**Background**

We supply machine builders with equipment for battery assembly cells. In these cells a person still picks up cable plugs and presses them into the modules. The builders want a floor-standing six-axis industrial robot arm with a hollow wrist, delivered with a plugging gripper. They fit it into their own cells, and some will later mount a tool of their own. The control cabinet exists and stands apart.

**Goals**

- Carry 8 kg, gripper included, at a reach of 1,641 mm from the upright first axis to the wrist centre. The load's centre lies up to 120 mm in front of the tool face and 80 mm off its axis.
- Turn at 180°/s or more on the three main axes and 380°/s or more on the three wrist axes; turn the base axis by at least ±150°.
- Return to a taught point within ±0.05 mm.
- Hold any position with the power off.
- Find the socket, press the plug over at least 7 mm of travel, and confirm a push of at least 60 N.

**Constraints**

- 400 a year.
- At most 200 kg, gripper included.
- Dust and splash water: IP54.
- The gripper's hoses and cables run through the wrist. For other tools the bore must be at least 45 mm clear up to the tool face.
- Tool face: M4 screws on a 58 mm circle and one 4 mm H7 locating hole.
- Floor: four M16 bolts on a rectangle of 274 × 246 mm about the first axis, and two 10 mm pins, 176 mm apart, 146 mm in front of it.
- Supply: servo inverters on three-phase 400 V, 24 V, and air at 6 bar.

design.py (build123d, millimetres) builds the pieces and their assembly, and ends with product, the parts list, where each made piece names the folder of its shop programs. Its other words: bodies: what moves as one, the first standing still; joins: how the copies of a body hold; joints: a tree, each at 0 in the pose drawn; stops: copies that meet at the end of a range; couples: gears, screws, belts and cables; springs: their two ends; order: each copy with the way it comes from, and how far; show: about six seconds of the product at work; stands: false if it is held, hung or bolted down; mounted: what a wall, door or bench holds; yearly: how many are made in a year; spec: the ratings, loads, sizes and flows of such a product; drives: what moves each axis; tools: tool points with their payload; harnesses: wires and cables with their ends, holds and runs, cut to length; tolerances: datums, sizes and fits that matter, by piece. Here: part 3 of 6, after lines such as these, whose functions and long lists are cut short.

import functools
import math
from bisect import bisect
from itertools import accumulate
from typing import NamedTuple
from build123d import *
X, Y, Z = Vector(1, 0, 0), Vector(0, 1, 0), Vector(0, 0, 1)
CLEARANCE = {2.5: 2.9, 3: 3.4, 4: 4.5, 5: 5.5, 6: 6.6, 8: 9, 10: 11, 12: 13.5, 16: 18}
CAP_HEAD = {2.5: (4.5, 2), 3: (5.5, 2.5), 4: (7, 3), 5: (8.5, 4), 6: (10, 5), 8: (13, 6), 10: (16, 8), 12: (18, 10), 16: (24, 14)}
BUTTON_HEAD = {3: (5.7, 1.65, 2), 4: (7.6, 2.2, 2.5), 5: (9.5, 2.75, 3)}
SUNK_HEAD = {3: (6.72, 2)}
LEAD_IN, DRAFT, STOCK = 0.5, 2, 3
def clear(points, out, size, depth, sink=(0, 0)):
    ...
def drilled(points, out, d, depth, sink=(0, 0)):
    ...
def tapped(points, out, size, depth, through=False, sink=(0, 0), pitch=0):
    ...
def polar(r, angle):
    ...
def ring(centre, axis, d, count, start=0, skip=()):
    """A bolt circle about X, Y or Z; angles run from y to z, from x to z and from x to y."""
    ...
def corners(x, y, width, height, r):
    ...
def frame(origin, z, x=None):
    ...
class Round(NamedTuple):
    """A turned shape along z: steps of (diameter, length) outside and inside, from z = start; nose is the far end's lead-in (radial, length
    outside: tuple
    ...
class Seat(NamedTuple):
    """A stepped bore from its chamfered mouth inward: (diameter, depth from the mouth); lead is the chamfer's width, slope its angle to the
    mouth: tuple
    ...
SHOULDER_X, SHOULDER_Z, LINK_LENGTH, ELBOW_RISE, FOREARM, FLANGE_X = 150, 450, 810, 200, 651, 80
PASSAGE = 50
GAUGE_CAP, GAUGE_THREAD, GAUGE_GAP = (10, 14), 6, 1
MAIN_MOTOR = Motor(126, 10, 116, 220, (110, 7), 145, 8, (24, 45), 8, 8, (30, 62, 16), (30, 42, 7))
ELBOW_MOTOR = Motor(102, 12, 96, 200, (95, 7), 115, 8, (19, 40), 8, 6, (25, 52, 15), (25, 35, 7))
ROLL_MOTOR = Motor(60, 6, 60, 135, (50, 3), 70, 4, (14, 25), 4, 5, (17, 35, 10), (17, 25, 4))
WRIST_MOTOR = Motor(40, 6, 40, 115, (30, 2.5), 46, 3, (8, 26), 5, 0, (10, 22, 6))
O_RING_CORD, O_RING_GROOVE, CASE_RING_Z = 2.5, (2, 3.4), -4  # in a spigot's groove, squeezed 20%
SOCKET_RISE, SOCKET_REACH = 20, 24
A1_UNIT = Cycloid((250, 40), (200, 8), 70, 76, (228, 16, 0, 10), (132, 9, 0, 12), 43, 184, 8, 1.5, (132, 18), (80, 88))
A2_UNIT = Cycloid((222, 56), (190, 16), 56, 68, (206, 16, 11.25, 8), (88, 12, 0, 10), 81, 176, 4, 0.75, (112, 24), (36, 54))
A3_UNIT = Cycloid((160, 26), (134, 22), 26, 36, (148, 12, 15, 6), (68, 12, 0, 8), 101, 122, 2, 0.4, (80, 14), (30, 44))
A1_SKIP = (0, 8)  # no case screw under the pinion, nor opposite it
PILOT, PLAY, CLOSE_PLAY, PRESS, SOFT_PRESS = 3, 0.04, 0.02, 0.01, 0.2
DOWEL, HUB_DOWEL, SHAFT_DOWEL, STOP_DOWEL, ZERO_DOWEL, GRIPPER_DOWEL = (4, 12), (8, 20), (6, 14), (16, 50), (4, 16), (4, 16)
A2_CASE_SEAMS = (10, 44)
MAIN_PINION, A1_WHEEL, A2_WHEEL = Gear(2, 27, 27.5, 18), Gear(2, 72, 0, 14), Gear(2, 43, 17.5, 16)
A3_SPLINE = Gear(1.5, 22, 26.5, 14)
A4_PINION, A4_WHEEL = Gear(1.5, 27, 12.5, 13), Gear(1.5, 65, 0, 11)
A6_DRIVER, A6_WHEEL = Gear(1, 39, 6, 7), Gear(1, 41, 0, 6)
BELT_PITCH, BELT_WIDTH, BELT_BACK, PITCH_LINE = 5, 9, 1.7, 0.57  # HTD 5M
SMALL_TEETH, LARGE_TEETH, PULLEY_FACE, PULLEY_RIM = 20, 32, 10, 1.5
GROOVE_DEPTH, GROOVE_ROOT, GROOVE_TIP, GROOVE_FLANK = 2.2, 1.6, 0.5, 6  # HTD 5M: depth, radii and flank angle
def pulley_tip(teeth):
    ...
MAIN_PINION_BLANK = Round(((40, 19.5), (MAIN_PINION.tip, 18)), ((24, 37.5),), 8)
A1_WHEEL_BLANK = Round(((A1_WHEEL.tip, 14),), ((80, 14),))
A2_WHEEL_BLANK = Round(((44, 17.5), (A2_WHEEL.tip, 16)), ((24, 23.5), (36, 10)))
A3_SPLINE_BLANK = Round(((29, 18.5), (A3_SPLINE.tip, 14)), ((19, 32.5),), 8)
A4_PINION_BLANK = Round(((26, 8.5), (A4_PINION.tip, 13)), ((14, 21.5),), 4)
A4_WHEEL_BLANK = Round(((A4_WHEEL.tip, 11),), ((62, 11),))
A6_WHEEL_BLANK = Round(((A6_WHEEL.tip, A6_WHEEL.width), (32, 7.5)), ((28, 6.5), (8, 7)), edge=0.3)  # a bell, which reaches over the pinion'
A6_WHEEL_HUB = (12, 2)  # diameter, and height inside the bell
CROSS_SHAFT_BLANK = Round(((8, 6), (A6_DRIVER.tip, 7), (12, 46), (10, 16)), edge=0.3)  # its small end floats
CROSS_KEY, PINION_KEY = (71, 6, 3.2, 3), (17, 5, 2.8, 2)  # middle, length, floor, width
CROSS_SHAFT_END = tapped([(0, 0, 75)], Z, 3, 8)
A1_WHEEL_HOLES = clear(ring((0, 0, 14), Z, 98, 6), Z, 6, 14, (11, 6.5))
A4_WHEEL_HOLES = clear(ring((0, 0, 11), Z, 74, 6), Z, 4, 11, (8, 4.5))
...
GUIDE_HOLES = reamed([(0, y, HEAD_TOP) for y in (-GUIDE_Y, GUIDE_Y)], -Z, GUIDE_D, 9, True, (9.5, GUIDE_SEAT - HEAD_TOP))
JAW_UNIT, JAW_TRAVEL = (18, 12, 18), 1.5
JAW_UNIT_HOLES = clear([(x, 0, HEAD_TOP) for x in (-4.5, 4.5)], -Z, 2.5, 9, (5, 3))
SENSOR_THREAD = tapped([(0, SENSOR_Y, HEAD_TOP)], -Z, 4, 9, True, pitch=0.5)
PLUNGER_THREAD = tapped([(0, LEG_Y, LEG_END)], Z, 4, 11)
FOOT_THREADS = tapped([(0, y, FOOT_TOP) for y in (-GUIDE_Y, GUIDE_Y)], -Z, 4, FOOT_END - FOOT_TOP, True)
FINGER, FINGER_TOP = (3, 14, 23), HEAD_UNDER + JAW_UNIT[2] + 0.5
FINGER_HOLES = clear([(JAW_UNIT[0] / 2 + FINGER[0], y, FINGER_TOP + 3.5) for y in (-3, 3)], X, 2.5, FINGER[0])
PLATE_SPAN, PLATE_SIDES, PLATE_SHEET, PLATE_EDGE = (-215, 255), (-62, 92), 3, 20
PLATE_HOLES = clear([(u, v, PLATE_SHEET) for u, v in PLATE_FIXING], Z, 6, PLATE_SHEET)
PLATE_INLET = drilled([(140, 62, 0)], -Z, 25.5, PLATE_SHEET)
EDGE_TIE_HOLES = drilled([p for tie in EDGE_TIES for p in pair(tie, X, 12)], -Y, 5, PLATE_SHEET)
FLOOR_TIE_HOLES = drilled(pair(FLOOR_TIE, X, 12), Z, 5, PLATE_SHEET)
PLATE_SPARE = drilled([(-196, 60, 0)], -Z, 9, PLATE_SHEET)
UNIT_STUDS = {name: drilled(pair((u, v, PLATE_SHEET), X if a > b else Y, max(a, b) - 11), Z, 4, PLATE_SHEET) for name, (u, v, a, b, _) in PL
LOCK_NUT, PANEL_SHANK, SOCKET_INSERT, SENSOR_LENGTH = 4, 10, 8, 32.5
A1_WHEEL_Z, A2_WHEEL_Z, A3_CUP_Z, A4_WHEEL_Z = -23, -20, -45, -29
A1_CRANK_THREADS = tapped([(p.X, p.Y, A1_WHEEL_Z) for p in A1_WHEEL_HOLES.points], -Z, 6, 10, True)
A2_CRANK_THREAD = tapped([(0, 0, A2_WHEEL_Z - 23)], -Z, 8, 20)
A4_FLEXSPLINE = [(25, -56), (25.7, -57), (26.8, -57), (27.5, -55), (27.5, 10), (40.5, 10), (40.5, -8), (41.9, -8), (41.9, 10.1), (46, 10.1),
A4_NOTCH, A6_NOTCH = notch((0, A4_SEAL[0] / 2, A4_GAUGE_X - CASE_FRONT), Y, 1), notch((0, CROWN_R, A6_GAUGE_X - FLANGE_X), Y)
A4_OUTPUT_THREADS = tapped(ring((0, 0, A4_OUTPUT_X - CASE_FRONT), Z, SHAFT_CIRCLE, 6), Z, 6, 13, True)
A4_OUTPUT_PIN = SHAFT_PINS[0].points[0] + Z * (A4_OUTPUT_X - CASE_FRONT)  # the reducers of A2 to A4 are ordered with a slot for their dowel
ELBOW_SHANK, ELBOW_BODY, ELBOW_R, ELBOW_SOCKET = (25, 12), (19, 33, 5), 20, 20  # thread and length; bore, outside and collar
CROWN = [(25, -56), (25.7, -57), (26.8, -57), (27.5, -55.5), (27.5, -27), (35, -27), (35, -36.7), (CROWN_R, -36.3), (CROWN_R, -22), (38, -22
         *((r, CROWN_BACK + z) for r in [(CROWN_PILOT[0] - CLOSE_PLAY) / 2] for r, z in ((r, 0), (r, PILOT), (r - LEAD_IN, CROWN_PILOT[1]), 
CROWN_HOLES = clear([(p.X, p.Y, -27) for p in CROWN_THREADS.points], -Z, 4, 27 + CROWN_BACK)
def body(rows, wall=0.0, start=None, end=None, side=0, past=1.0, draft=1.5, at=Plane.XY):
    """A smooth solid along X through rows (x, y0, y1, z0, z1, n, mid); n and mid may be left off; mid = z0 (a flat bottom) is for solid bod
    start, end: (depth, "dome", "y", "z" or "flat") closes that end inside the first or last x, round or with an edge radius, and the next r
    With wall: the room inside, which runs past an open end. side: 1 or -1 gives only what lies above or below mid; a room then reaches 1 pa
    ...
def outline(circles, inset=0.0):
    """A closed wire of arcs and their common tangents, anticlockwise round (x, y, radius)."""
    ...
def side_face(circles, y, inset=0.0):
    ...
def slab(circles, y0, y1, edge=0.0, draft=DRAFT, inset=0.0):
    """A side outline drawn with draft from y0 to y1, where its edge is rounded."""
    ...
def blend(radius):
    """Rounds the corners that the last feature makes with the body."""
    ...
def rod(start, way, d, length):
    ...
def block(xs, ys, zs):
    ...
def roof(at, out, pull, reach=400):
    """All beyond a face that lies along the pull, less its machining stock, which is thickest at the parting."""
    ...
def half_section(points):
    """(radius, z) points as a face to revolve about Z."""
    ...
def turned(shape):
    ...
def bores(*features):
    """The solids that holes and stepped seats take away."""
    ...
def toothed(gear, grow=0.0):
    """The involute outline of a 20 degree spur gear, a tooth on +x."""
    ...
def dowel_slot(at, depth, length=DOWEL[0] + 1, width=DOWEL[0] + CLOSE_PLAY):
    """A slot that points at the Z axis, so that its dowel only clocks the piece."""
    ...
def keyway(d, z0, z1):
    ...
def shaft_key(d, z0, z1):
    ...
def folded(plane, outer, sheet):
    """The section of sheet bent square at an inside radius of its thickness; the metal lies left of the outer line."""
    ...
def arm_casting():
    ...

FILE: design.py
@functools.cache
def arm_cores():
    """The A3 bore, the A4 gear chamber and the motor's tunnel, each with its prints."""
    elbow = slab(((0, 0, 44),), 0, 70).fuse(slab(((0, 0, 44),), 0, -60), slab(((0, 0, 63),), -13, -60))
    chamber = half_section([(0, -30), (25, -30), (25, 15), (47, 15), (48, 89), (0, 89)])
    slot = slab(tuple((x, A4_MOTOR_Z, TUNNEL_SLOT[1]) for x in (TUNNEL_SLOT[0], BRIDGE_REAR - 20)), ARM_LEFT + 10, 0)
    tunnel = Solid.extrude(tunnel_face(BRIDGE_REAR - 70), X * (CASE_REAR - STOCK - BRIDGE_REAR + 70)).fuse(slot, rod((CASE_REAR - 10, 0, A4_MOTOR_Z), X, 30, 41))
    return [elbow, Solid.revolve(chamber, 360, Axis.Z).moved(frame((CASE_REAR, 0, ELBOW_RISE), X, Z)), tunnel]


def tunnel_face(x):
    return Face(Plane.YZ.offset(x) * outline(corners(0, A4_MOTOR_Z, *MOTOR_TUNNEL)))


def make_arm_housing():
    with BuildPart() as part:
        add(arm_casting())
        add(arm_cores(), mode=Mode.SUBTRACT)
        add([block((-80, 80), (A3_PAD_Y, 60), (-80, 80)), rod(A3_SEAT.mouth, -Y, A3_UNIT.flange[0] + 2, 10), rod(A4_GAUGE[0].points[0], Z, 24, 5)], mode=Mode.SUBTRACT)
        split(bisect_by=Plane(PLATE_ON_ARM), keep=Keep.BOTTOM)
        extrude(tunnel_face(CASE_REAR), STOCK, -X, mode=Mode.SUBTRACT)
        add(rod(A4_SEAL_SEAT.mouth, -X, *A4_MOUTH), mode=Mode.SUBTRACT)
        reach = SPIGOT_R + SPIGOT_RELIEF
        front = half_section([(0, CASE_FRONT), (SPIGOT_R, CASE_FRONT), (SPIGOT_R, CASE_STEP), (reach, CASE_STEP), (reach, 190), (0, 190)])
        add(Solid.revolve(front, 360, Axis.Z).moved(frame((0, 0, ELBOW_RISE), X, Z)), mode=Mode.SUBTRACT)
        add(bores(A3_SEAT, A3_MOTOR_SEAT, A4_SEAT, CONDUIT_WAY, WRIST_WAY, WRIST_WAY_SEAT, A3_OIL_WAYS), mode=Mode.SUBTRACT)
        add(bores(A4_MOTOR_SEAT, A4_SEAL_SEAT, CONDUIT_PORT, A3_OIL_PORTS, A4_OIL_PORTS, *A3_GAUGE, *A4_GAUGE), mode=Mode.SUBTRACT)
        add(bores(A3_CASE_THREADS, A3_MOTOR_THREADS, A4_CASE_THREADS, A4_MOTOR_THREADS, *SLEEVE_THREADS, PLATE_THREADS), mode=Mode.SUBTRACT)
    return part.part


@functools.cache
def wrist_skin(wall=0):
    return body(WRIST_ROWS, wall, side=int(wall > 0), past=0, at=SIDE_PLANE)


@functools.cache
def wrist_casting():
    with BuildPart() as case:  # motor case
        add(wrist_skin())
        add(roof((WRIST_REAR - 5, WRIST_PARTING, 0), -X, Y), mode=Mode.SUBTRACT)
        add(roof((WRIST_FRONT + 5, WRIST_PARTING, 0), X, Y), mode=Mode.SUBTRACT)
        split(bisect_by=Plane.XZ.offset(-WRIST_LEFT - STOCK))
    with BuildPart() as beam:
        add(slab(BEAM_OUTLINE, WRIST_PARTING, BEAM_INNER + STOCK, 5))
        add(body(RIB_ROWS, side=1, at=SIDE_PLANE))
        blend(8)
    with BuildPart() as part:  # belt trough, with its bosses
        root = BEAM_FLOOR + 0.5
        add([slab(BEAM_OUTLINE, WRIST_PARTING, BEAM_RIM - STOCK), beam.part])
        add(case.part)
        add(slab(COVER_OUTLINE, BEAM_RIM - STOCK - 1, BEAM_FLOOR, 3, inset=BEAM_WALL + 1), mode=Mode.SUBTRACT)
        for x, z in COVER_SPOTS:
            add(slab(((x, z, 8),), root, BEAM_RIM - 2))
        for threads in MOTOR_SEAT_THREADS:
            add([slab(((p.X, p.Z, 7),), root, p.Y - 2) for p in threads.points])
        add(slab(((FOREARM, 0, 49),), root, A5_SEAT_Y - 2))
        add(slab(A5_STOP_BOSS, root, A5_STOP_BOSS_Y, 2))
    return part.part


@functools.cache
def wrist_core():
    with BuildPart() as part:
        add(wrist_skin(WRIST_WALL))
        add(block((WRIST_REAR + WRIST_REAR_WALL, WRIST_FRONT - WRIST_FRONT_WALL), (BEAM_INNER + 1, HATCH_ROOF), (-100, 100)), mode=Mode.INTERSECT)
        fillet(part.edges(), 3)
        add(Solid.make_cone(WRIST_BOSS[0] / 2 + 1, WRIST_BOSS[0] / 2, WRIST_BOSS[1] + STOCK, Plane(WRIST_SEAT.mouth, z_dir=X)), mode=Mode.SUBTRACT)
        add(wrist_print())
    return part.part


def wrist_print():
    return slab(corners(*HATCH), HATCH_ROOF - 10, 135)

def make_wrist_body():
    with BuildPart() as part:
        add(wrist_casting())
        split(bisect_by=Plane.YZ.offset(WRIST_REAR))
        split(bisect_by=Plane.XZ.offset(-WRIST_LEFT))
        add(wrist_core(), mode=Mode.SUBTRACT)
        split(bisect_by=Plane.XZ.offset(-BEAM_RIM), keep=Keep.BOTTOM)
        add(rod(LINER_SEAT.mouth, X, LINER_ROOM, 60), mode=Mode.SUBTRACT)
        add(rod(A5_SEAT.mouth, -Y, A5_FLANGE_ROOM, 30), mode=Mode.SUBTRACT)
        add(block((BEAM_FACED, FOREARM + 70), (BEAM_INNER, 0), (-80, 80)), mode=Mode.SUBTRACT)
        add(rod((WRIST_REAR + WRIST_BOSS[1], 0, 0), X, WRIST_BOSS[0] + 4, 2 * STOCK), mode=Mode.SUBTRACT)
        for seat in MOTOR_SEATS:
            extrude(side_face(corners(seat.X, seat.Z, *MOTOR_PLATE_PAD, 6), seat.Y, -1), 30, -Y, mode=Mode.SUBTRACT)
            extrude(side_face(corners(seat.X, seat.Z, *MOTOR_WINDOW, 6), seat.Y), BEAM_INNER + 3 - seat.Y, Y, mode=Mode.SUBTRACT)
        add(bores(WRIST_SEAT, LINER_SEAT, A5_SEAT, WRIST_HOLES, WRIST_INLET, WRIST_ACCESS), mode=Mode.SUBTRACT)
        add(bores(LINER_THREADS, A5_CASE_THREADS, COVER_THREADS, HATCH_THREADS, *MOTOR_SEAT_THREADS, A5_STOP_HOLE, A5_ZERO_HOLE, WRIST_PIN, WRIST_TOOLING, END_PLATE_THREADS), mode=Mode.SUBTRACT)
    return part.part


@functools.cache
def cover_casting():
    with BuildPart() as part:
        add(slab(COVER_OUTLINE, COVER_PARTING, COVER_Y, COVER_EDGE, COVER_DRAFT))
        add(slab(corners(*COVER_PANEL, 5), COVER_Y - 1, COVER_Y + 1, draft=30), mode=Mode.SUBTRACT)
    return part.part


@functools.cache
def cover_core():
    with BuildPart() as part:
        add(slab(COVER_OUTLINE, COVER_PARTING, COVER_Y + COVER_WALL + 0.5, COVER_EDGE - COVER_WALL, COVER_DRAFT, BEAM_WALL))
        add([slab(((x, z, 8),), COVER_Y, COVER_PARTING) for x, z in COVER_SPOTS], mode=Mode.SUBTRACT)
        add(cover_print())
    return part.part


def cover_print():
    return slab(COVER_OUTLINE, COVER_PARTING, COVER_PARTING + 20, inset=BEAM_WALL)


def make_belt_cover():
    with BuildPart() as part:
        add(cover_casting())
        add(cover_core(), mode=Mode.SUBTRACT)
        split(bisect_by=Plane.XZ.offset(-BEAM_RIM))
        extrude(side_face(COVER_OUTLINE, BEAM_RIM, -1) - side_face(COVER_OUTLINE, BEAM_RIM, COVER_SEAM[0]), COVER_SEAM[1], -Y, mode=Mode.SUBTRACT)
        add(bores(COVER_HOLES), mode=Mode.SUBTRACT)
    return part.part


@functools.cache
def swivel_casting():
    with BuildPart() as cheek:
        extrude(side_face(tuple((x + 6 * bool(x), z, r) for x, z, r in CHEEK_OUTLINE), CHEEK_INNER), 30, -Y)
        add(roof((0, CHEEK_INNER, 0), Y, Z), mode=Mode.SUBTRACT)
        add(roof((0, CHEEK_OUTER - STOCK, 0), -Y, Z), mode=Mode.SUBTRACT)
    with BuildPart() as rib:
        extrude(Face(Pos(0, 0, DOME_RIB_TOP - 20) * outline(corners(*DOME_RIB, 3))), 26, Z, taper=4)
        split(bisect_by=Plane((*DOME_RIB[:2], DOME_RIB_TOP)).rotated((0, DOME_RIB_FALL, 0)), keep=Keep.BOTTOM)
    with BuildPart() as part:
        line = half_section([(0, SWIVEL_REAR), (SWIVEL_R - 2, SWIVEL_REAR + 4), (SWIVEL_R, SWIVEL_FRONT - 8), (SWIVEL_R, SWIVEL_FRONT + 6), (0, SWIVEL_FRONT + 6)])
        dome = line.fillet_2d(18, [line.vertices().sort_by_distance((SWIVEL_R, 0, SWIVEL_REAR))[0]])
        add(Solid.revolve(dome, 360, Axis.Z).moved(frame((0, 0, 0), X, Y)))
        add(cheek.part)
        add(Solid.make_cone(11, 8, 14, Plane((GREASE_PORT.points[0].X, 0, SWIVEL_R - 13))))
        blend(3)
        add(rib.part)
        add(roof((SWIVEL_FRONT + STOCK, 0, 0), X, Z), mode=Mode.SUBTRACT)
    return part.part


def make_swivel_housing():
    with BuildPart() as part:
        add(swivel_casting())
        split(bisect_by=Plane.YZ.offset(SWIVEL_FRONT), keep=Keep.BOTTOM)
        split(bisect_by=Plane.XZ.offset(-CHEEK_OUTER), keep=Keep.BOTTOM)
        extrude(side_face(GEAR_POCKET, GEAR_POCKET_Y), 20, -Y, mode=Mode.SUBTRACT)
        add(rod(PINION_RECESS[0], -Y, *PINION_RECESS[1:]), mode=Mode.SUBTRACT)
        add(bores(A6_SEAT), mode=Mode.SUBTRACT)
        add(bores(*CHEEK_SEATS, PINION_SLEEVE_THREADS, CHEEK_HOLES, CHEEK_THREADS, CHEEK_PINS, RETAINER_THREADS, GREASE_PORT, POCKET_PORT, POCKET_WAY, *A6_GAUGE), mode=Mode.SUBTRACT)
    return part.part


# ---- Plastic covers
def drum_lines():
    """(x, radius) along the inside and back along the outside; the ends and the two ribs beside the seal lean for draft."""
    a, b, rib = SLEEVE_GROOVE, SLEEVE_GROOVE + DRUM_SEAL[2], SPIGOT_R - 2.5
    inside = [(0, SPIGOT_R), (a - 3, SPIGOT_R), (a - 2, rib), (a - 0.5, rib), (a, SPIGOT_R), (b, SPIGOT_R), (b + 0.5, rib), (SLEEVE_LENGTH, rib)]
    return inside, [(SLEEVE_LENGTH - 0.7, CASE_R - 1.5), (SLEEVE_LENGTH - 2, CASE_R - 0.5), (SLEEVE_BEAD + 1, CASE_R - 0.5), (SLEEVE_BEAD, CASE_R), (0.5, CASE_R)]


def seam_pockets(start, wall=0):
    """The rooms of heads and nuts, which widen from start on and run out through the shell; with a wall, the bosses round them."""
    return [slab(corners(x, z, SEAM_POCKET[0], 2 * SEAM_POCKET[1], 1), start, CASE_R, draft=-1, inset=-wall) for x in SEAM_SCREW_X for z in (-SPIGOT_R, SPIGOT_R)]


def seam_bosses():
    return [boss & rod((0, 0, 0), X, 2 * SPIGOT_R, SLEEVE_LENGTH) for boss in seam_pockets(0, SEAM_WALL)]


def make_drum_half():
    inside, outside = drum_lines()
    lips = [slab(corners(SLEEVE_LENGTH / 2, z, SLEEVE_LENGTH, 2 * (CASE_R - SPIGOT_R), 1), SEAM_FLOOR, SEAM_LIP, draft=1) for z in (-CASE_R, CASE_R)]  # the shell stays over heads and nuts
    with BuildPart() as part:
        with BuildSketch():
            Polygon(*inside, *outside, align=None)
        revolve(axis=Axis.X)
        split(bisect_by=Plane.XZ.offset(-SLEEVE_SEAM), keep=Keep.BOTTOM)
        add(seam_bosses())
        add([pocket.cut(*lips) for pocket in seam_pockets(SEAM_FLOOR)], mode=Mode.SUBTRACT)
        add(bores(SLEEVE_HOLES, SEAM_HOLES), mode=Mode.SUBTRACT)
    return part.part


def guard_feet():
    height = GUARD_FLANGE[1] - GUARD_FOOT
    return [Pos(p.X, p.Y, GUARD_FOOT) * revolved([(GUARD_HOLES.d / 2 + 0.2, 0), (3.6, 0), (3.8, height), (GUARD_HOLES.d / 2, height)]) for p in GUARD_HOLES.points]


def guard_bore():
    return [(GUARD_R - 3.3, GUARD_END), (GUARD_R - 2.6, GUARD_FLANGE[1])]


def guard_moulding():
    (rim, under), top, feet = GUARD_FLANGE, GUARD_FLANGE[1] + GUARD_WALL, guard_feet()
    line = half_section([*guard_bore(), (rim, under), (rim - 0.2, top), (GUARD_R - 0.1, top), (GUARD_R - 0.8, GUARD_END - 1), (GUARD_R - 1.8, GUARD_END)])
    with BuildPart() as part:
        revolve(line.fillet_2d(GUARD_WALL / 2, line.vertices().sort_by_distance((GUARD_R, 0, top))[:1]), Axis.Z)
        add(feet)
        add(bores(GUARD_HOLES), mode=Mode.SUBTRACT)
    return part.part


def make_coil_guard():
    with BuildPart() as part:
        add(guard_moulding())
        add(bores(GUARD_TIE_HOLES), mode=Mode.SUBTRACT)
    return part.part


def hood_room():
    with BuildPart() as room:
        add(wrist_skin(HOOD_WALL))
        split(bisect_by=Plane.XZ.offset(6 - WRIST_LEFT), keep=Keep.BOTTOM)
        add(slab(corners(HOOD_BULKHEAD, HATCH[1], 2.6, 180, 1), 130, WRIST_LEFT - 8, draft=0.6), mode=Mode.SUBTRACT)
        blend(HOOD_WALL / 2)
        add([slab(((p.X, p.Z, 7.5),), 130, WRIST_LEFT - 8, draft=1) for p in HATCH_THREADS.points], mode=Mode.SUBTRACT)  # screw wells
        blend(HOOD_WALL / 2)
    return room.part


def hood_feet():
    return [frame(p, Y) * tube(HOOD_HOLES.d, HOOD_FEET, THIN_GAP) for p in HATCH_THREADS.points]


def make_wrist_hood():
    with BuildPart() as part:
        add(wrist_skin())
        split(bisect_by=Plane.XZ.offset(-HOOD_RIM), keep=Keep.BOTTOM)
        add(hood_room(), mode=Mode.SUBTRACT)
        add([slab(((p.X, p.Z, 5),), 130, p.Y, draft=1) for p in HOOD_HOLES.points], mode=Mode.SUBTRACT)
        add(bores(HOOD_HOLES), mode=Mode.SUBTRACT)
        add(hood_feet())
    return part.part


def make_hood_gasket():
    with BuildPart() as part:
        with BuildSketch():
            add(Face(outline(HOOD_GASKET)))
            with Locations(HATCH[:2]):
                RectangleRounded(*HATCH[2:], mode=Mode.SUBTRACT)
            with Locations([(p.X, p.Z) for p in HATCH_THREADS.points]):
                Circle(HOOD_FEET / 2 + 0.25, mode=Mode.SUBTRACT)
        extrude(amount=THIN_GASKET)
    return part.part


def make_cable_liner():
    tip, root, (rim, thick) = PASSAGE / 2, PASSAGE / 2 + LINER_TAPER, LINER_FLANGE
    line = half_section([(tip, -LINER_LENGTH), (tip + LINER_WALL, -LINER_LENGTH), (root + LINER_WALL, 0), (rim / 2, 0), (rim / 2, thick), (root + 2, thick), (root, thick - 2)])
    with BuildPart() as part:
        revolve(line.fillet_2d(LINER_ROOT, line.vertices().sort_by_distance((root + LINER_WALL, 0, 0))[:1]), Axis.Z)
        add(bores(LINER_HOLES), mode=Mode.SUBTRACT)
    return part.part


# ---- Gears, pulleys and shafts
def spur_gear(blank, gear, key=0, holes=()):
    with BuildPart() as gaps:
        add(rod((0, 0, gear.start), Z, gear.tip + 4, gear.width))
        extrude(Pos(0, 0, gear.start) * toothed(gear), gear.width, Z, mode=Mode.SUBTRACT)
    with BuildPart() as part:
        revolve(turned(blank), Axis.Z)
        add(gaps.part, mode=Mode.SUBTRACT)
        if key:
            add(keyway(key, blank.start, blank.start + sum(length for _, length in blank.inside)), mode=Mode.SUBTRACT)
        if holes:
            add(bores(*holes), mode=Mode.SUBTRACT)
    return part.part


def make_main_pinion():
    return spur_gear(MAIN_PINION_BLANK, MAIN_PINION, MAIN_MOTOR.shaft[0])


def make_a1_wheel():
    return spur_gear(A1_WHEEL_BLANK, A1_WHEEL, holes=[A1_WHEEL_HOLES])


def make_a2_wheel():
    return spur_gear(A2_WHEEL_BLANK, A2_WHEEL, A2_WHEEL_BLANK.inside[0][0])


def make_a3_input_shaft():
    return spur_gear(A3_SPLINE_BLANK, A3_SPLINE, ELBOW_MOTOR.shaft[0])


def make_a4_pinion():
    return spur_gear(A4_PINION_BLANK, A4_PINION, ROLL_MOTOR.shaft[0])


def make_a4_wheel():
    return spur_gear(A4_WHEEL_BLANK, A4_WHEEL, holes=[A4_WHEEL_HOLES])


def make_a6_wheel():
    (bell, depth), (hub, height) = A6_WHEEL_BLANK.inside[0], A6_WHEEL_HUB
    with BuildPart() as part:
        add(spur_gear(A6_WHEEL_BLANK, A6_WHEEL, PINION_BEARING[0]))
        add(tube(hub, bell, height, depth), mode=Mode.SUBTRACT)
    return part.part


def parallel_key(z, length, floor, width):
    with BuildPart() as part:
        with BuildSketch(Plane.YZ.offset(floor)):
            with Locations((0, z)):
                SlotOverall(length, width, rotation=90)
        extrude(amount=width)
    return part.part


def make_cross_shaft():
    with BuildPart() as part:
        add(spur_gear(CROSS_SHAFT_BLANK, A6_DRIVER, holes=[CROSS_SHAFT_END]))
        add(parallel_key(*CROSS_KEY), mode=Mode.SUBTRACT)
    return part.part


def tooth_gap(teeth):
    """An HTD groove on +x, from tip to tip: a round root, two slanted flanks and two tip radii, as (start, middle, end, radius)."""
    tip, across = pulley_tip(teeth) / 2, Vector(polar(1, 90 + GROOVE_FLANK))
    root = X * (tip - GROOVE_DEPTH + GROOVE_ROOT)
    out = Vector(polar(1, GROOVE_FLANK + math.degrees(math.asin((GROOVE_ROOT + GROOVE_TIP + root.dot(across)) / (tip - GROOVE_TIP)))))
    corner = out * (tip - GROOVE_TIP)
    a, b, c, d = out * tip, corner + (out - across).normalized() * GROOVE_TIP, corner - across * GROOVE_TIP, root + across * GROOVE_ROOT
    h, g, f, e = (Vector(p.X, -p.Y) for p in (a, b, c, d))
    return [(a, b, c, GROOVE_TIP), (c, (c + d) / 2, d, 0), (d, root - X * GROOVE_ROOT, e, GROOVE_ROOT), (e, (e + f) / 2, f, 0), (f, g, h, GROOVE_TIP)]


def pulley(blank, teeth, start, *cuts):
    line = tooth_gap(teeth)
    first, last = line[0][0], line[-1][2]
    with BuildSketch() as gap:
        with BuildLine():
            for a, middle, b, radius in line:
                ThreePointArc(a, middle, b) if radius else Line(a, b)
            Polyline(last, last + X, first + X, first)
        make_face()
    with BuildPart() as part:
        revolve(turned(blank), Axis.Z)
        with BuildSketch(Plane.XY.offset(start)):
            with PolarLocations(0, teeth):
                add(gap.sketch)
        extrude(amount=PULLEY_FACE, mode=Mode.SUBTRACT)
        add(list(cuts), mode=Mode.SUBTRACT)
    return part.part


def motor_pulley_blank():
    return pulley(MOTOR_PULLEY_BLANK, SMALL_TEETH, MOTOR_PULLEY_Z, *bores(PULLEY_SET_HOLE))


def a5_pulley_blank():
    return pulley(A5_PULLEY_BLANK, LARGE_TEETH, 0, *bores(A5_PULLEY_HOLES))


def a6_pulley_blank():
    return pulley(A6_PULLEY_BLANK, LARGE_TEETH, 0, keyway(A6_PULLEY_HUB[0], 0, A6_PULLEY_HUB[1]))


def rolled_over(blank, seat, z, out):
    """The collar that stands on the face at z, rolled over its flange."""
    (width, height), bore, under = COLLAR_ROLLED, seat - 2 * COLLAR_WALL, Plane((0, 0, z), z_dir=out).offset(FLANGE_SHEET)
    with BuildPart() as part:
        add(blank)
        split(bisect_by=under, keep=Keep.BOTTOM)
        with BuildSketch(under):
            Circle(bore / 2 + width)
            Circle(bore / 2, mode=Mode.SUBTRACT)
        extrude(amount=height)
    return part.part


def make_motor_pulley():
    return rolled_over(motor_pulley_blank(), SMALL_FLANGE[0], MOTOR_PULLEY_Z + PULLEY_FACE, Z)


def make_a5_pulley():
    return rolled_over(a5_pulley_blank(), LARGE_FLANGE[0], 0, -Z)


def make_a6_pulley():
    return rolled_over(a6_pulley_blank(), LARGE_FLANGE[0], 0, -Z)


def round_piece(shape, *features):
    with BuildPart() as part:
        revolve(turned(shape), Axis.Z)
        if features:
            add(bores(*features), mode=Mode.SUBTRACT)
    return part.part


def make_cable_tube():
    return round_piece(CABLE_TUBE, CABLE_TUBE_HOLES)


def make_stop_pin():
    return round_piece(STOP_PIN)


def make_pinion_cap():
    return round_piece(PINION_CAP, PINION_CAP_SEAT)


def make_pinion_sleeve():
    return round_piece(PINION_SLEEVE, PINION_SLEEVE_HOLES)


def make_hollow_shaft():
    return round_piece(HOLLOW_SHAFT, SHAFT_HOLES, SHAFT_ACCESS, SHAFT_THREADS, *SHAFT_PINS)


def make_drum_end_plate():
    return round_piece(END_PLATE, END_PLATE_HOLES, END_PLATE_WAY)


def make_bearing_retainer():
    return round_piece(RETAINER, RETAINER_HOLES)


def make_tool_flange():
    return round_piece(TOOL_FLANGE, TOOL_THREADS, TOOL_PIN, CROWN_THREADS, FLANGE_PIN)


def make_hub_plate():
    first, last = ZERO_GROOVE_ENDS
    with BuildPart() as part:
        extrude(side_face(HUB_OUTLINE, CHEEK_OUTER), CHEEK_OUTER - HUB_PLATE_Y, -Y)
        with BuildSketch(Plane.XZ.offset(-HUB_PLATE_Y)):  # the zero pin never reaches its ends
            SlotArc(Edge.make_circle(A5_ZERO_R, start_angle=first, end_angle=last), ZERO_GROOVE[0])
        extrude(amount=ZERO_GROOVE[1], dir=Y, mode=Mode.SUBTRACT)
        add(bores(HUB_POCKET, HUB_PILOT, HUB_HOLES, HUB_THREADS, HUB_PINS, HUB_NOSE_HOLES, *A5_GAUGE), mode=Mode.SUBTRACT)
    return part.part


# ---- Sheet metal
def clamp_ring(size, unit):
    (outside, bore, thick), (circle, count, _, screw_size) = size, unit.output_holes
    with BuildPart() as part:
        with BuildSketch():
            Circle(outside / 2)
            Circle(bore / 2, mode=Mode.SUBTRACT)
            with PolarLocations(circle / 2, count):
                Circle(CLEARANCE[screw_size] / 2, mode=Mode.SUBTRACT)
        extrude(amount=thick)
    return part.part


def make_a2_clamp_ring():
    return clamp_ring(CLAMP_RINGS[0], A2_UNIT)


def make_a3_clamp_ring():
    return clamp_ring(CLAMP_RINGS[1], A3_UNIT)


def make_wrist_clamp_ring():
    outside, bore, thick = WRIST_RING
    with BuildPart() as part:
        with BuildSketch():
            Circle(outside / 2)
            Circle(bore / 2, mode=Mode.SUBTRACT)
            with Locations([(p.Y, p.Z) for p in WRIST_HOLES.points]):
                Circle(WRIST_HOLES.d / 2, mode=Mode.SUBTRACT)
        extrude(amount=thick)
        split(bisect_by=Plane.XZ.offset(-1), keep=Keep.BOTTOM)
    return part.part


def make_cable_pan():
    with BuildPart() as part:
        with BuildSketch(Plane.XY.offset(PAN_Z)):
            Circle(PAN_D / 2)
            with PolarLocations(0, 2, 45, 180):
                SlotCenterToCenter(2 * PAN_THREADS.points[0].length, PAN_TAB)
        extrude(amount=-PAN_SHEET)
        add(bores(PAN_HOLES), mode=Mode.SUBTRACT)
    return part.part


def make_motor_plate():
    with BuildPart() as part:
        with BuildSketch():
            RectangleRounded(*MOTOR_PLATE[:2], 5)
            Circle(MOTOR_PLATE_PILOT / 2, mode=Mode.SUBTRACT)
            with GridLocations(*MOTOR_PLATE_GRID, 2, 2):  # slots to tension the belt
                SlotCenterToCenter(TENSION_SLOT, CLEARANCE[4], mode=Mode.SUBTRACT)
        extrude(amount=MOTOR_PLATE[2])
        add(bores(MOTOR_PLATE_THREADS), mode=Mode.SUBTRACT)
    return part.part


def panel_cutouts():
    """In (y, z) of the tray's rear wall."""
    with BuildSketch() as sketch:
        with Locations(MOTOR_SOCKET[1:]):
            RectangleRounded(*MOTOR_SOCKET_CUT, 2)
        for y, z, d in PANEL.values():
            with Locations((y, z)):
                Circle(d / 2 + PANEL_PLAY)
    return sketch.sketch


def end_wall(grow=0, corner=0.5):
    """In (y, z): the end walls fill the cover but for the gasket."""
    with BuildSketch() as sketch:
        with Locations((0, WALL_FOOT)):
            Rectangle(2 * (TRAY_EDGE + grow), TRAY_TOP + grow - WALL_FOOT, align=(Align.CENTER, Align.MIN))
        fillet(sketch.vertices().group_by(Axis.Y)[-1], corner)
    return sketch.sketch

def tray_section(rear_top, front_top):
    return folded(Plane.XZ, [(TRAY_REAR, rear_top), (TRAY_REAR, TRAY_FLOOR), (BOX_WALL_X, TRAY_FLOOR), (BOX_WALL_X, front_top)], TRAY_SHEET)


def make_connector_tray():
    with BuildPart() as part:
        extrude(tray_section(WALL_FOOT, TRAY_FRONT_TOP), TRAY_EDGE, both=True)
        extrude(Plane.YZ.offset(TRAY_REAR) * end_wall(), TRAY_SHEET)
        extrude(Plane.YZ.offset(TRAY_REAR) * panel_cutouts(), TRAY_SHEET, mode=Mode.SUBTRACT)
        add(bores(TRAY_HOLES, TRAY_WAYS, ANGLE_HOLES, BOND_THREAD, SOCKET_THREADS, STANDOFF_THREADS), mode=Mode.SUBTRACT)
    return part.part


def make_box_wall():
    with BuildPart() as part:
        extrude(Plane.YZ.offset(BOX_WALL_X) * end_wall(), TRAY_SHEET)
        add(bores(TRAY_HOLES, WALL_HOLES, TRAY_WAYS), mode=Mode.SUBTRACT)
    return part.part


def make_box_cover():
    with BuildPart() as part:
        extrude(folded(Plane.YZ.offset(TRAY_REAR), [(BOX_HALF, TRAY_FLOOR), (BOX_HALF, BOX_TOP), (-BOX_HALF, BOX_TOP), (-BOX_HALF, TRAY_FLOOR)], BOX_SHEET), BOX_LENGTH, X)
        add(bores(*BOX_HOLES), mode=Mode.SUBTRACT)
    return part.part


def make_valve_plate():
    (right, left), (foot, head) = PLATE_SIDES, PLATE_SPAN
    with BuildPart() as part:
        extrude(folded(Plane.YZ.offset(foot), [(right, PLATE_EDGE), (right, 0), (left, 0), (left, PLATE_EDGE)], PLATE_SHEET), head - foot, X)
        add(bores(PLATE_HOLES, PLATE_INLET, EDGE_TIE_HOLES, FLOOR_TIE_HOLES, PLATE_SPARE, *UNIT_STUDS.values()), mode=Mode.SUBTRACT)
    return part.part


def make_camera_bracket():
    with BuildPart() as part:
        extrude(folded(Plane.XZ, [(BRACKET_X, BRACKET_END), (BRACKET_X, BRACKET_Z), (BRACKET_WIDTH / 2, BRACKET_Z)], BRACKET_SHEET), BRACKET_WIDTH / 2, both=True)
        add(bores(BRACKET_HOLES, BRACKET_PIN, TIE_HOLES, CAMERA_HOLES), mode=Mode.SUBTRACT)
        add(dowel_slot((0, STACK_PINS[1], BRACKET_Z), Z * BRACKET_SHEET, *BRACKET_SLOT), mode=Mode.SUBTRACT)
    return part.part


def make_resolver_board():
    with BuildPart() as part:
        with BuildSketch():
            Rectangle(*BOARD_SIZE)
        extrude(amount=BOARD_THICK)
        add(bores(BOARD_HOLES), mode=Mode.SUBTRACT)
    return part.part


# ---- Gripper
def make_flange_adapter():
    return round_piece(ADAPTER, ADAPTER_SEAT, ADAPTER_HOLES, ADAPTER_TIES, ADAPTER_PIN, ADAPTER_PINS, ADAPTER_WAY)


def make_spacer():
    return round_piece(SPACER, SPACER_HOLES, *SPACER_PINS)


def make_head_plate():
    with BuildPart() as part:
        with BuildSketch(Plane.XY.offset(YOKE_END)):
            RectangleRounded(*HEAD_PLATE[:2], 3)
        extrude(amount=HEAD_PLATE[2])
        add(bores(HEAD_PLATE_HOLES, HEAD_PLATE_PINS, HEAD_PLATE_WAYS), mode=Mode.SUBTRACT)
    return part.part


def make_gripper_head():
    with BuildPart() as part:
        with BuildSketch(Plane.XY.offset(HEAD_TOP)):
            with Locations((0, sum(HEAD_SPAN) / 2)):
                RectangleRounded(HEAD_WIDTH, HEAD_SPAN[1] - HEAD_SPAN[0], 2)
        extrude(amount=HEAD_UNDER - HEAD_TOP)
        with BuildSketch(Plane.XY.offset(HEAD_UNDER)):  # leg for the lock pin
            with Locations((0, LEG_Y)):
                RectangleRounded(*LEG, 1)
        extrude(amount=LEG_END - HEAD_UNDER)
        add(bores(HEAD_HOLES, HEAD_PINS, GUIDE_HOLES, JAW_UNIT_HOLES, SENSOR_THREAD, PLUNGER_THREAD), mode=Mode.SUBTRACT)
    return part.part


def make_pressure_foot():
    with BuildPart() as part:
        with BuildSketch(Plane.XY.offset(FOOT_TOP)):
            with Locations((0, sum(FOOT_SPAN) / 2)):
                RectangleRounded(FOOT_WIDE, FOOT_SPAN[1] - FOOT_SPAN[0], 1)
        extrude(amount=FOOT_END - FOOT_TOP)
        with Locations((0, 0, FOOT_TOP)):  # clears the jaws
            Box(FOOT_WIDE, FOOT_NOTCH[0], 2 * FOOT_NOTCH[1], mode=Mode.SUBTRACT)
        add(bores(FOOT_THREADS), mode=Mode.SUBTRACT)
    return part.part


def make_finger():
    thick, width, length = FINGER
    with BuildPart() as part:
        with BuildSketch(Plane.YZ.offset(JAW_UNIT[0] / 2)):
            with Locations((0, FINGER_TOP + length / 2)):
                RectangleRounded(width, length, 2)
        extrude(amount=thick)
        add(bores(FINGER_HOLES), mode=Mode.SUBTRACT)
    return part.part


def make_press_spring():
    with BuildPart() as part:
        with BuildSketch():
            Circle(SPRING[0] / 2)
            Circle(SPRING[0] / 2 - SPRING[1], mode=Mode.SUBTRACT)
        extrude(amount=FOOT_TOP - HEAD_UNDER)
    return part.part


# ---- Bought parts
def tube(bore, outside, width, start=0):
    return revolved([(bore / 2, start), (outside / 2, start), (outside / 2, start + width), (bore / 2, start + width)])


def revolved(points, *features):
    with BuildPart() as part:
        revolve(half_section(points), Axis.Z)
        if features:
            add(bores(*features), mode=Mode.SUBTRACT)
    return part.part


@functools.cache
def screw(standard, size, length):
    r, tip = size / 2, min(0.12 * size, 0.6)
    neck = 0
    if standard == "ISO10642":
        (d, key), height = SUNK_HEAD[size], 0
        neck, head = r - d / 2, [(d / 2, 0), (0, 0)]
    elif standard == "ISO7380":
        d, height, key = BUTTON_HEAD[size]
        head = [(d / 2, 0), (d / 2, 0.15 * height), (0.45 * d, 0.4 * height), (0.2 * d, height), (0, height)]
    else:
        (d, key), height = CAP_HEAD[size], size
        head = [(d / 2, 0), (d / 2, 0.9 * height), (0.45 * d, height), (0, height)]
    with BuildPart() as part:
        revolve(half_section([(0, -length), (r - tip, -length), (r, tip - length), (r, neck), *head]), Axis.Z)
        with BuildSketch(Plane.XY.offset(height)):
            RegularPolygon(key / 2, 6, major_radius=False)
        extrude(amount=0.55 * (neck - height), mode=Mode.SUBTRACT)
    return part.part


def stud(head, height, shank, length, bore=0, key=0):
    """A round head on a shank that points to -z: plugs, buffers, sockets."""
    edge = min(height, head - bore) / 8
    with BuildPart() as part:
        revolve(half_section([(bore / 2, -length), (shank / 2, -length), (shank / 2, 0), (head / 2, 0), (head / 2, height - edge), (head / 2 - edge, height), (bore / 2, height)]), Axis.Z)
        if key:
            with BuildSketch(Plane.XY.offset(height)):
                RegularPolygon(key / 2, 6, major_radius=False)
            extrude(amount=-0.8 * height, mode=Mode.SUBTRACT)
    return part.part


def flush_plug(d, length, key):
    with BuildPart() as part:
        add(rod((0, 0, 0), -Z, d, length))
        with BuildSketch():
            RegularPolygon(key / 2, 6, major_radius=False)
        extrude(amount=-length / 2, mode=Mode.SUBTRACT)
    return part.part


def nut(size, key, height, insert=0):
    with BuildPart() as part:
        with BuildSketch():
            RegularPolygon(key / 2, 6, major_radius=False)
            Circle(size / 2, mode=Mode.SUBTRACT)
        extrude(amount=height)
        if insert:
            add(tube(size, key - 0.6, insert, height))
    return part.part


def lock_nut(size):
    return nut(size, size + 4, LOCK_NUT)


def ribbed(head, height, hole, length, bore=0):
    """A rubber grommet or cap, whose barbs stand 0.4 over its hole."""
    barbs = [p for z in range(-length, 0, 2) for p in ((hole / 2 - 0.2, z), (hole / 2 + 0.4, z + 1.4), (hole / 2 - 0.2, z + 1.4))]
    return revolved([(bore / 2, -length), *barbs, (hole / 2 - 0.2, 0), (head / 2, 0), (head / 2, height - 0.4), (head / 2 - 0.4, height), (bore / 2, height)])


def guide_bush(bore, hole, length, lip):
    """A slippery bush whose mouth is a half round of radius lip."""
    a, b = bore / 2, (hole + 0.1) / 2
    section = half_section([(a + 1, -length), (b - LEAD_IN, -length), (b, LEAD_IN - length), (b, 0), (a + 2 * lip + 0.2, 0), (a + 2 * lip + 0.2, lip + 1), (a, lip + 1), (a, 1 - length)])
    with BuildPart() as part:
        revolve(section.fillet_2d(lip, section.vertices().group_by(Axis.Z)[-1]), Axis.Z)
    return part.part


def gauge_cartridge(length):
    (r, height), thread = (GAUGE_CAP[0] / 2, GAUGE_CAP[1]), GAUGE_THREAD / 2
    return revolved([(0, -length), (1, 1 - length), (1, 2 - length), (2, 2 - length), (2, -GAUGE_THREAD), (thread, -GAUGE_THREAD), (thread, 0), (r, 0), (r, 3), (r - 0.5, 3.5), (r, 4), (r, height - 1), (r - 1, height), (0, height)])


def dowel(size):
    return round_piece(Round(((size[0] + PRESS, size[1]),), edge=size[0] / 10))


def a4_flexspline():
    with BuildPart() as part:
        add(revolved(A4_FLEXSPLINE, A4_OUTPUT_THREADS, A4_NOTCH))
        add(dowel_slot(A4_OUTPUT_PIN, -Z * (SHAFT_PIN_OUT + 1), SHAFT_DOWEL[0] + 1, SHAFT_DOWEL[0] + CLOSE_PLAY), mode=Mode.SUBTRACT)
    return part.part


def a2_buffer():
    with BuildPart() as part:
        add([rod((0, 0, 0), Z, *BUFFER), rod((0, 0, 0), -Z, 8, 12)])
        fillet(part.edges().group_by(Axis.Z)[-1], 8)
    return part.part


def a3_buffer():
    with BuildPart() as part:
        with BuildSketch():
            RectangleRounded(*A3_BUFFER[:2], 2)
        extrude(amount=A3_BUFFER[2])
        add(bores(A3_BUFFER_HOLES), mode=Mode.SUBTRACT)
    return part.part


def box_angle():
    foot, height, width, sheet = BOX_ANGLE
    with BuildPart() as part:
        extrude(folded(Plane.YZ, [(-foot, 0), (0, 0), (0, height)], sheet), width / 2, both=True)
        add(bores(*ANGLE_THREADS), mode=Mode.SUBTRACT)
    return part.part


def bearing_rings(bore, outside, width, tight=0):
    split_at = bore + 0.32 * (outside - bore)
    return tube(bore, split_at, width), tube(split_at + 0.1, outside + tight, width)


def motor_holes(m):
    return clear(ring((0, 0, -m.thick), Z, m.circle, 4, 45), -Z, m.screw, m.thick)


def shaft_thread(m):
    return tapped([(0, 0, m.shaft[1])], Z, m.end_screw, 2.5 * m.end_screw)


def motor_sockets(m):
    """Mouth and way out of the power socket, which also feeds the brake, and of the resolver socket."""
    if m is WRIST_MOTOR:
        return [(Vector(x, -4, -m.length - 8), -Y) for x in (-8.5, 8.5)]
    if m is ROLL_MOTOR:
        return [(Vector(m.side / 2 + 12, 0, z - m.length), X) for z in (54, 28)]
    return [(Vector(m.side / 2 + SOCKET_RISE, SOCKET_REACH, z - m.length), Y) for z in (72, 38)]


def motor_parts(m):
    """Case, stator, rotor, bearing, brake and resolver of a servo motor."""
    s, long, (journal, race, width) = m.side, m.length, m.bearing
    room, wall, (shaft, reach) = 0.44 * s, -0.66 * long, m.shaft
    with BuildPart() as case:
        with BuildSketch():
            RectangleRounded(m.flange, m.flange, m.flange / 10)
        extrude(amount=-m.thick)
        for z0, z1, less in ((-m.thick, wall + 1, 0), (wall + 1, wall, 1), (wall, -0.9 * long, 0)):
            with BuildSketch(Plane.XY.offset(z0)):
                Rectangle(s - less, s - less)
                Circle((m.circle - CAP_HEAD[m.screw][0] - less) / 2 - 0.5, mode=Mode.INTERSECT)
            extrude(amount=z1 - z0)
        add(rod((0, 0, -long), Z, 0.95 * s, 0.1 * long))
        fillet(case.edges().group_by(Axis.Z)[0], s / 14)
        add(rod((0, 0, 0), Z, m.spigot[0] - PLAY, m.spigot[1]))
        if m.spigot[1] > 5:
            add(groove(m.spigot[0], m.spigot[1] / 2), mode=Mode.SUBTRACT)
        for at, out in motor_sockets(m):
            if m is WRIST_MOTOR:
                add(block((at.X - 8, at.X + 8), (at.Y, at.Y + 11), (at.Z - 6, 1 - long)))
            elif m is ROLL_MOTOR:
                add(rod(at, -out, 18, 15))
            else:
                add([rod(at, -out, 25, SOCKET_REACH + 13), block((s / 2 - 1, at.X), (-11, 11), (at.Z - 11, at.Z + 11))])
        inside = [(journal / 2 + 0.5, 10), (journal / 2 + 0.5, -2), (race / 2, -2), (race / 2, -2 - width), (room, -2 - width), (room, wall + width),
                  (race / 2, wall + width), (race / 2, wall), (room, wall), (room, 0.06 * s - long)]
        revolve(half_section([(0, 10), *inside, (0, inside[-1][1])]), Axis.Z, mode=Mode.SUBTRACT)
        add(bores(motor_holes(m)), mode=Mode.SUBTRACT)
        if m.seal:
            add(rod((0, 0, m.spigot[1]), -Z, *m.seal[1:]), mode=Mode.SUBTRACT)
    pack = (wall + width + 0.07 * long, -2 - width - 0.07 * long)
    with BuildPart() as stator:
        with BuildSketch(Plane.XY.offset(pack[0])):
            Circle(room)
            Circle(0.26 * s, mode=Mode.SUBTRACT)
        extrude(amount=pack[1] - pack[0])
        with Locations((0, 0, sum(pack) / 2)):  # twelve tooth coils
            with PolarLocations(0.34 * s, 12):
                Box(0.12 * s, 0.13 * s, pack[1] - pack[0] + 0.1 * long)
    with BuildPart() as rotor:
        add([rod((0, 0, -0.94 * long), Z, journal - PLAY, 0.94 * long + m.shoulder), rod((0, 0, pack[0]), Z, 0.5 * s, pack[1] - pack[0]), rod((0, 0, 0), Z, shaft, reach)])
        add([rod((0, 0, z), Z, journal + 4, 2) for z in (-4 - width, wall + width)])
        add([rod((0, 0, -0.7 * long), Z, 0.68 * s, 0.02 * long), rod((0, 0, -0.93 * long), Z, 0.38 * s, 0.06 * long)])  # brake disc, resolver rotor
        if m.end_screw:
            add(shaft_key(shaft, m.shoulder + 2, reach - 2))
            add(bores(shaft_thread(m)), mode=Mode.SUBTRACT)
        else:
            add(block((SHAFT_FLAT, shaft), (-shaft, shaft), (m.shoulder + 1, reach)), mode=Mode.SUBTRACT)
    hole = journal / 2 + 2
    brake = revolved([(hole, wall - 0.5), (room, wall - 0.5), (room, -0.83 * long), (hole, -0.83 * long), (hole, -0.7 * long - 0.2), (0.36 * s, -0.7 * long - 0.2), (0.36 * s, 0.2 - 0.68 * long), (hole, 0.2 - 0.68 * long)])
    resolver = revolved([(0.2 * s, -0.86 * long), (room, -0.86 * long), (room, -0.88 * long), (0.32 * s, -0.88 * long), (0.32 * s, -0.94 * long), (0.2 * s, -0.94 * long)])
    return dict(case=case.part, stator=stator.part, rotor=rotor.part, bearing=tube(*m.bearing), brake=brake, resolver=resolver)


def motor_bearings(m, cases):
    return [at * Pos(0, 0, z) for at in cases for z in (-2 - m.bearing[2], -0.66 * m.length)]


def motor_seals(m, cases):
    """The lip looks into the gear's oil."""
    return [at * Pos(0, 0, m.spigot[1]) * OVER * lip_seal(*m.seal) for at in cases]


def groove(spigot, z):
    depth, width = O_RING_GROOVE
    return tube(spigot - 2 * depth, spigot + 1, width, z - width / 2)


def o_ring(bore, cord):
    with BuildPart() as part:
        Torus((bore + cord) / 2, cord / 2)
    return part.part


def case_holes(u):
    return clear(ring((0, 0, u.flange[1]), Z, *u.case_holes[:3], A1_SKIP if u is A1_UNIT else ()), Z, u.case_holes[3], u.flange[1])


def output_threads(u):
    return tapped(ring((0, 0, u.face), Z, *u.output_holes[:3]), Z, u.output_holes[3], 20, True)


def disc_width(u):
    return (u.spigot[1] + u.length - 30) / 2


def disc_levels(u):
    return [12 - u.spigot[1] + k * (disc_width(u) + 1) for k in (0, 1)]


def cycloid_parts(u):
    """Case with its ring pins, carrier, lobed disc, eccentric shaft, main bearing and lip seal; one stage"""
    rear, r, pins, (shaft, cam) = -u.spigot[1], u.pin_circle / 2, u.lobes + 1, u.crank
    front, posts = u.length - 16, ring((0, 0, 0), Z, u.posts[0], 6)
    with BuildPart() as case:
        add([tube(u.pin_circle, u.spigot[0] - 2 * PLAY, u.length - rear, rear), tube(u.pin_circle, *u.flange)])
        add([rod(p, Z, u.pin, front - rear - 11) for p in ring((0, 0, rear + 11), Z, u.pin_circle, pins)])
        add([groove(u.spigot[0], CASE_RING_Z), *bores(case_holes(u))], mode=Mode.SUBTRACT)
        if u is A2_UNIT:
            add([tube(u.flange[0] - 1, u.flange[0] + 1, 0.8, z) for z in A2_CASE_SEAMS], mode=Mode.SUBTRACT)
    with BuildPart() as carrier:
        add([tube(shaft + 0.1, u.output, 10, rear + 1), tube(shaft + 0.1, u.output, 6, front), tube(TUBE_D * (u is A1_UNIT), u.output, u.face - front - 6, front + 6)])
        add([rod(p + Z * (rear + 2), Z, u.posts[1], front - rear) for p in posts])
        add([tube(u.output - 2 * PLAY, u.pin_circle, PILOT, u.face - PILOT), *bores(output_threads(u))], mode=Mode.SUBTRACT)
        if u is A1_UNIT:  # oil way, and lead-in for the tube's O-ring
            add(bores(drilled([(DRAIN_X, -DRAIN_Y, u.face)], Z, DRAIN_WELL.d, u.face - front), Seat((0, 0, u.face), Z, ((TUBE_D, 2),), 1.5)), mode=Mode.SUBTRACT)
        else:
            add(dowel_slot((*carrier_pin(u), u.face), -Z * LINK_PINS.depth, HUB_DOWEL[0] + 1, HUB_DOWEL[0] + CLOSE_PLAY), mode=Mode.SUBTRACT)

    def lobe(t):
        way = (Vector(polar(r, t + 90)) - Vector(polar(u.throw * pins, pins * t + 90))).normalized()
        return Vector(polar(r, t)) - Vector(polar(u.throw, pins * t)) + Z.cross(way) * (u.pin / 2 + 0.12), way

    lobes = [[lobe(360 * (k + i / 16) / u.lobes) for i in range(17)] for k in range(u.lobes)]
    with BuildPart() as disc:
        extrude(Face(Wire([Edge.make_spline([p for p, _ in one], [one[0][1], one[-1][1]]) for one in lobes])), disc_width(u), Z)
        add([rod((0, 0, 0), Z, cam + 0.06, 30), *(rod(p, Z, u.posts[1] + 2 * u.throw + 0.1, 30) for p in posts)], mode=Mode.SUBTRACT)
    with BuildPart() as crank:
        add(rod((0, 0, rear - 2), Z, shaft, front - rear + 7.8))
        add([rod((s * u.throw, 0, z - 0.4), Z, cam, disc_width(u) + 0.8) for s, z in zip((1, -1), disc_levels(u))])
        if u is A1_UNIT:
            add([rod((0, 0, A1_WHEEL_Z), Z, 112, 10), rod((0, 0, A1_WHEEL_Z - 6), Z, shaft, 22)])
            add([rod((0, 0, -40), Z, TUBE_D + 2, 140), *bores(A1_CRANK_THREADS)], mode=Mode.SUBTRACT)
        elif u is A2_UNIT:
            add([rod((0, 0, A2_WHEEL_Z), Z, shaft, 8), rod((0, 0, A2_WHEEL_Z), -Z, 24, 23), shaft_key(24, A2_WHEEL_Z - 21, A2_WHEEL_Z - 2)])
            add(bores(A2_CRANK_THREAD), mode=Mode.SUBTRACT)
        else:
            add(rod((0, 0, A3_CUP_Z), Z, 46, 22))
            extrude(Pos(0, 0, A3_CUP_Z) * toothed(A3_SPLINE, 0.06), A3_SPLINE.width, Z, mode=Mode.SUBTRACT)
            add([rod((0, 0, A3_CUP_Z), Z, 31, 18), rod((0, 0, A3_CUP_Z), Z, 12, 24)], mode=Mode.SUBTRACT)
    return dict(case=case.part, carrier=carrier.part, disc=disc.part, crank=crank.part, bearing=tube(u.output + PLAY, u.pin_circle, 10), seal=lip_seal(u.output, u.pin_circle, 6, 1.2))


def lip_seal(bore, outside, width, lip=0.6):
    """Drawn free: the shaft spreads the lip."""
    a, b = bore / 2, (outside + SOFT_PRESS) / 2
    return revolved([(a - lip, 1), (a + 0.2, 0), (a + 1.2, 0), (a + 1.2, width - 1.5), (b - 1, width - 1.5), (b - 1, 0), (b, 0), (b, width), (a + 0.2, width), (a + 0.2, min(3, width - 1))])


def pulley_flange(bore, outside):
    line = [(bore / 2, 0), (outside / 2 - FLANGE_DISH[0], 0), (outside / 2, FLANGE_DISH[1])]
    return revolved(line + [(r, z + FLANGE_SHEET) for r, z in line[::-1]])


def belt(x):
    circles = ((0, 0, pulley_tip(SMALL_TEETH) / 2), (math.hypot(FOREARM - x, WRIST_MOTOR_Z), 0, pulley_tip(LARGE_TEETH) / 2))
    with BuildPart() as part:
        extrude(Face(outline(circles, -BELT_BACK), [outline(circles)]), BELT_WIDTH, Z)
    return part.part


def hypoid_pinion():
    r, end = PINION_BEARING[0] / 2, PINION_THREAD.points[0].Z
    with BuildPart() as part:
        revolve(half_section([(0, -12), (5.4, -12), (6, -4), (6, -SHIM), (r, -SHIM), (r, end - 0.3), (r - 0.3, end), (0, end)]), Axis.Z)
        add([parallel_key(*PINION_KEY), *bores(PINION_THREAD)], mode=Mode.SUBTRACT)
    return part.part


def hypoid_crown():
    with BuildPart() as part:
        add(revolved(CROWN, CROWN_HOLES, A6_NOTCH))
        add([dowel_slot((p.X, p.Y, CROWN_BACK), -Z * CROWN_HOLES.depth) for p in FLANGE_PIN.points], mode=Mode.SUBTRACT)
    return part.part


def clamp(size, span, bore):
    """The lower half and the cap of a block clamp."""
    with BuildPart() as part:
        with BuildSketch():
            RectangleRounded(*size[:2], 6)
        extrude(amount=size[2])
        fillet(part.edges().group_by(Axis.Z)[-1], 2)
        add([rod((0, -20, size[2] / 2), Y, bore, 40), *bores(clamp_holes(size, span))], mode=Mode.SUBTRACT)
    return [split(part.part, Plane.XY.offset(size[2] / 2), keep) for keep in (Keep.BOTTOM, Keep.TOP)]


def clamp_holes(size, span):
    return clear(pair((0, 0, size[2]), X, span), Z, 5, size[2], (9.5, 5))


def elbow_throat(angle):
    return Pos(ELBOW_R, 0, ELBOW_BODY[2]) * Rot(0, angle, 0) * Pos(-ELBOW_R, 0, 0)


def conduit_elbow(angle):
    (thread, shank), (bore, outside, collar) = ELBOW_SHANK, ELBOW_BODY
    with BuildPart() as part:
        add([rod((0, 0, 0), -Z, thread, shank), rod((0, 0, 0), Z, outside + 2, collar)])
        add(rod((0, 0, collar), -Z, bore, collar + shank), mode=Mode.SUBTRACT)
        with BuildSketch(Plane.XY.offset(collar)):
            Circle(outside / 2 - 1)
            Circle(bore / 2 + 2.5, mode=Mode.SUBTRACT)
        revolve(axis=Axis((ELBOW_R, 0, collar), Y), revolution_arc=angle)
        add(elbow_throat(angle) * rod((0, 0, 0), Z, outside, ELBOW_SOCKET))
        add(elbow_throat(angle) * rod((0, 0, 0), Z, CONDUIT_D, ELBOW_SOCKET), mode=Mode.SUBTRACT)
    return part.part


def box_gasket():
    with BuildPart() as part:
        extrude(end_wall(GASKET, BOX_SHEET + GASKET - GASKET_GAP) - end_wall(), TRAY_SHEET)
    return part.part


def floor_gasket():
    with BuildPart() as part:
        extrude(tray_section(WALL_FOOT, WALL_FOOT + 16), GASKET / 2, both=True)
    return part.part


def drum_gasket():
    inside, outside = drum_lines()
    with BuildPart() as part:
        with BuildSketch(Plane.XZ.offset(-SLEEVE_SEAM)):
            Polygon(*inside, *outside, align=None)
        extrude(amount=GASKET, dir=-Y)
    return part.part


def cover_gasket():
    with BuildPart() as part:
        extrude(side_face(COVER_OUTLINE, BEAM_RIM, 1) - side_face(COVER_OUTLINE, BEAM_RIM, BEAM_WALL), GASKET, -Y)
    return part.part
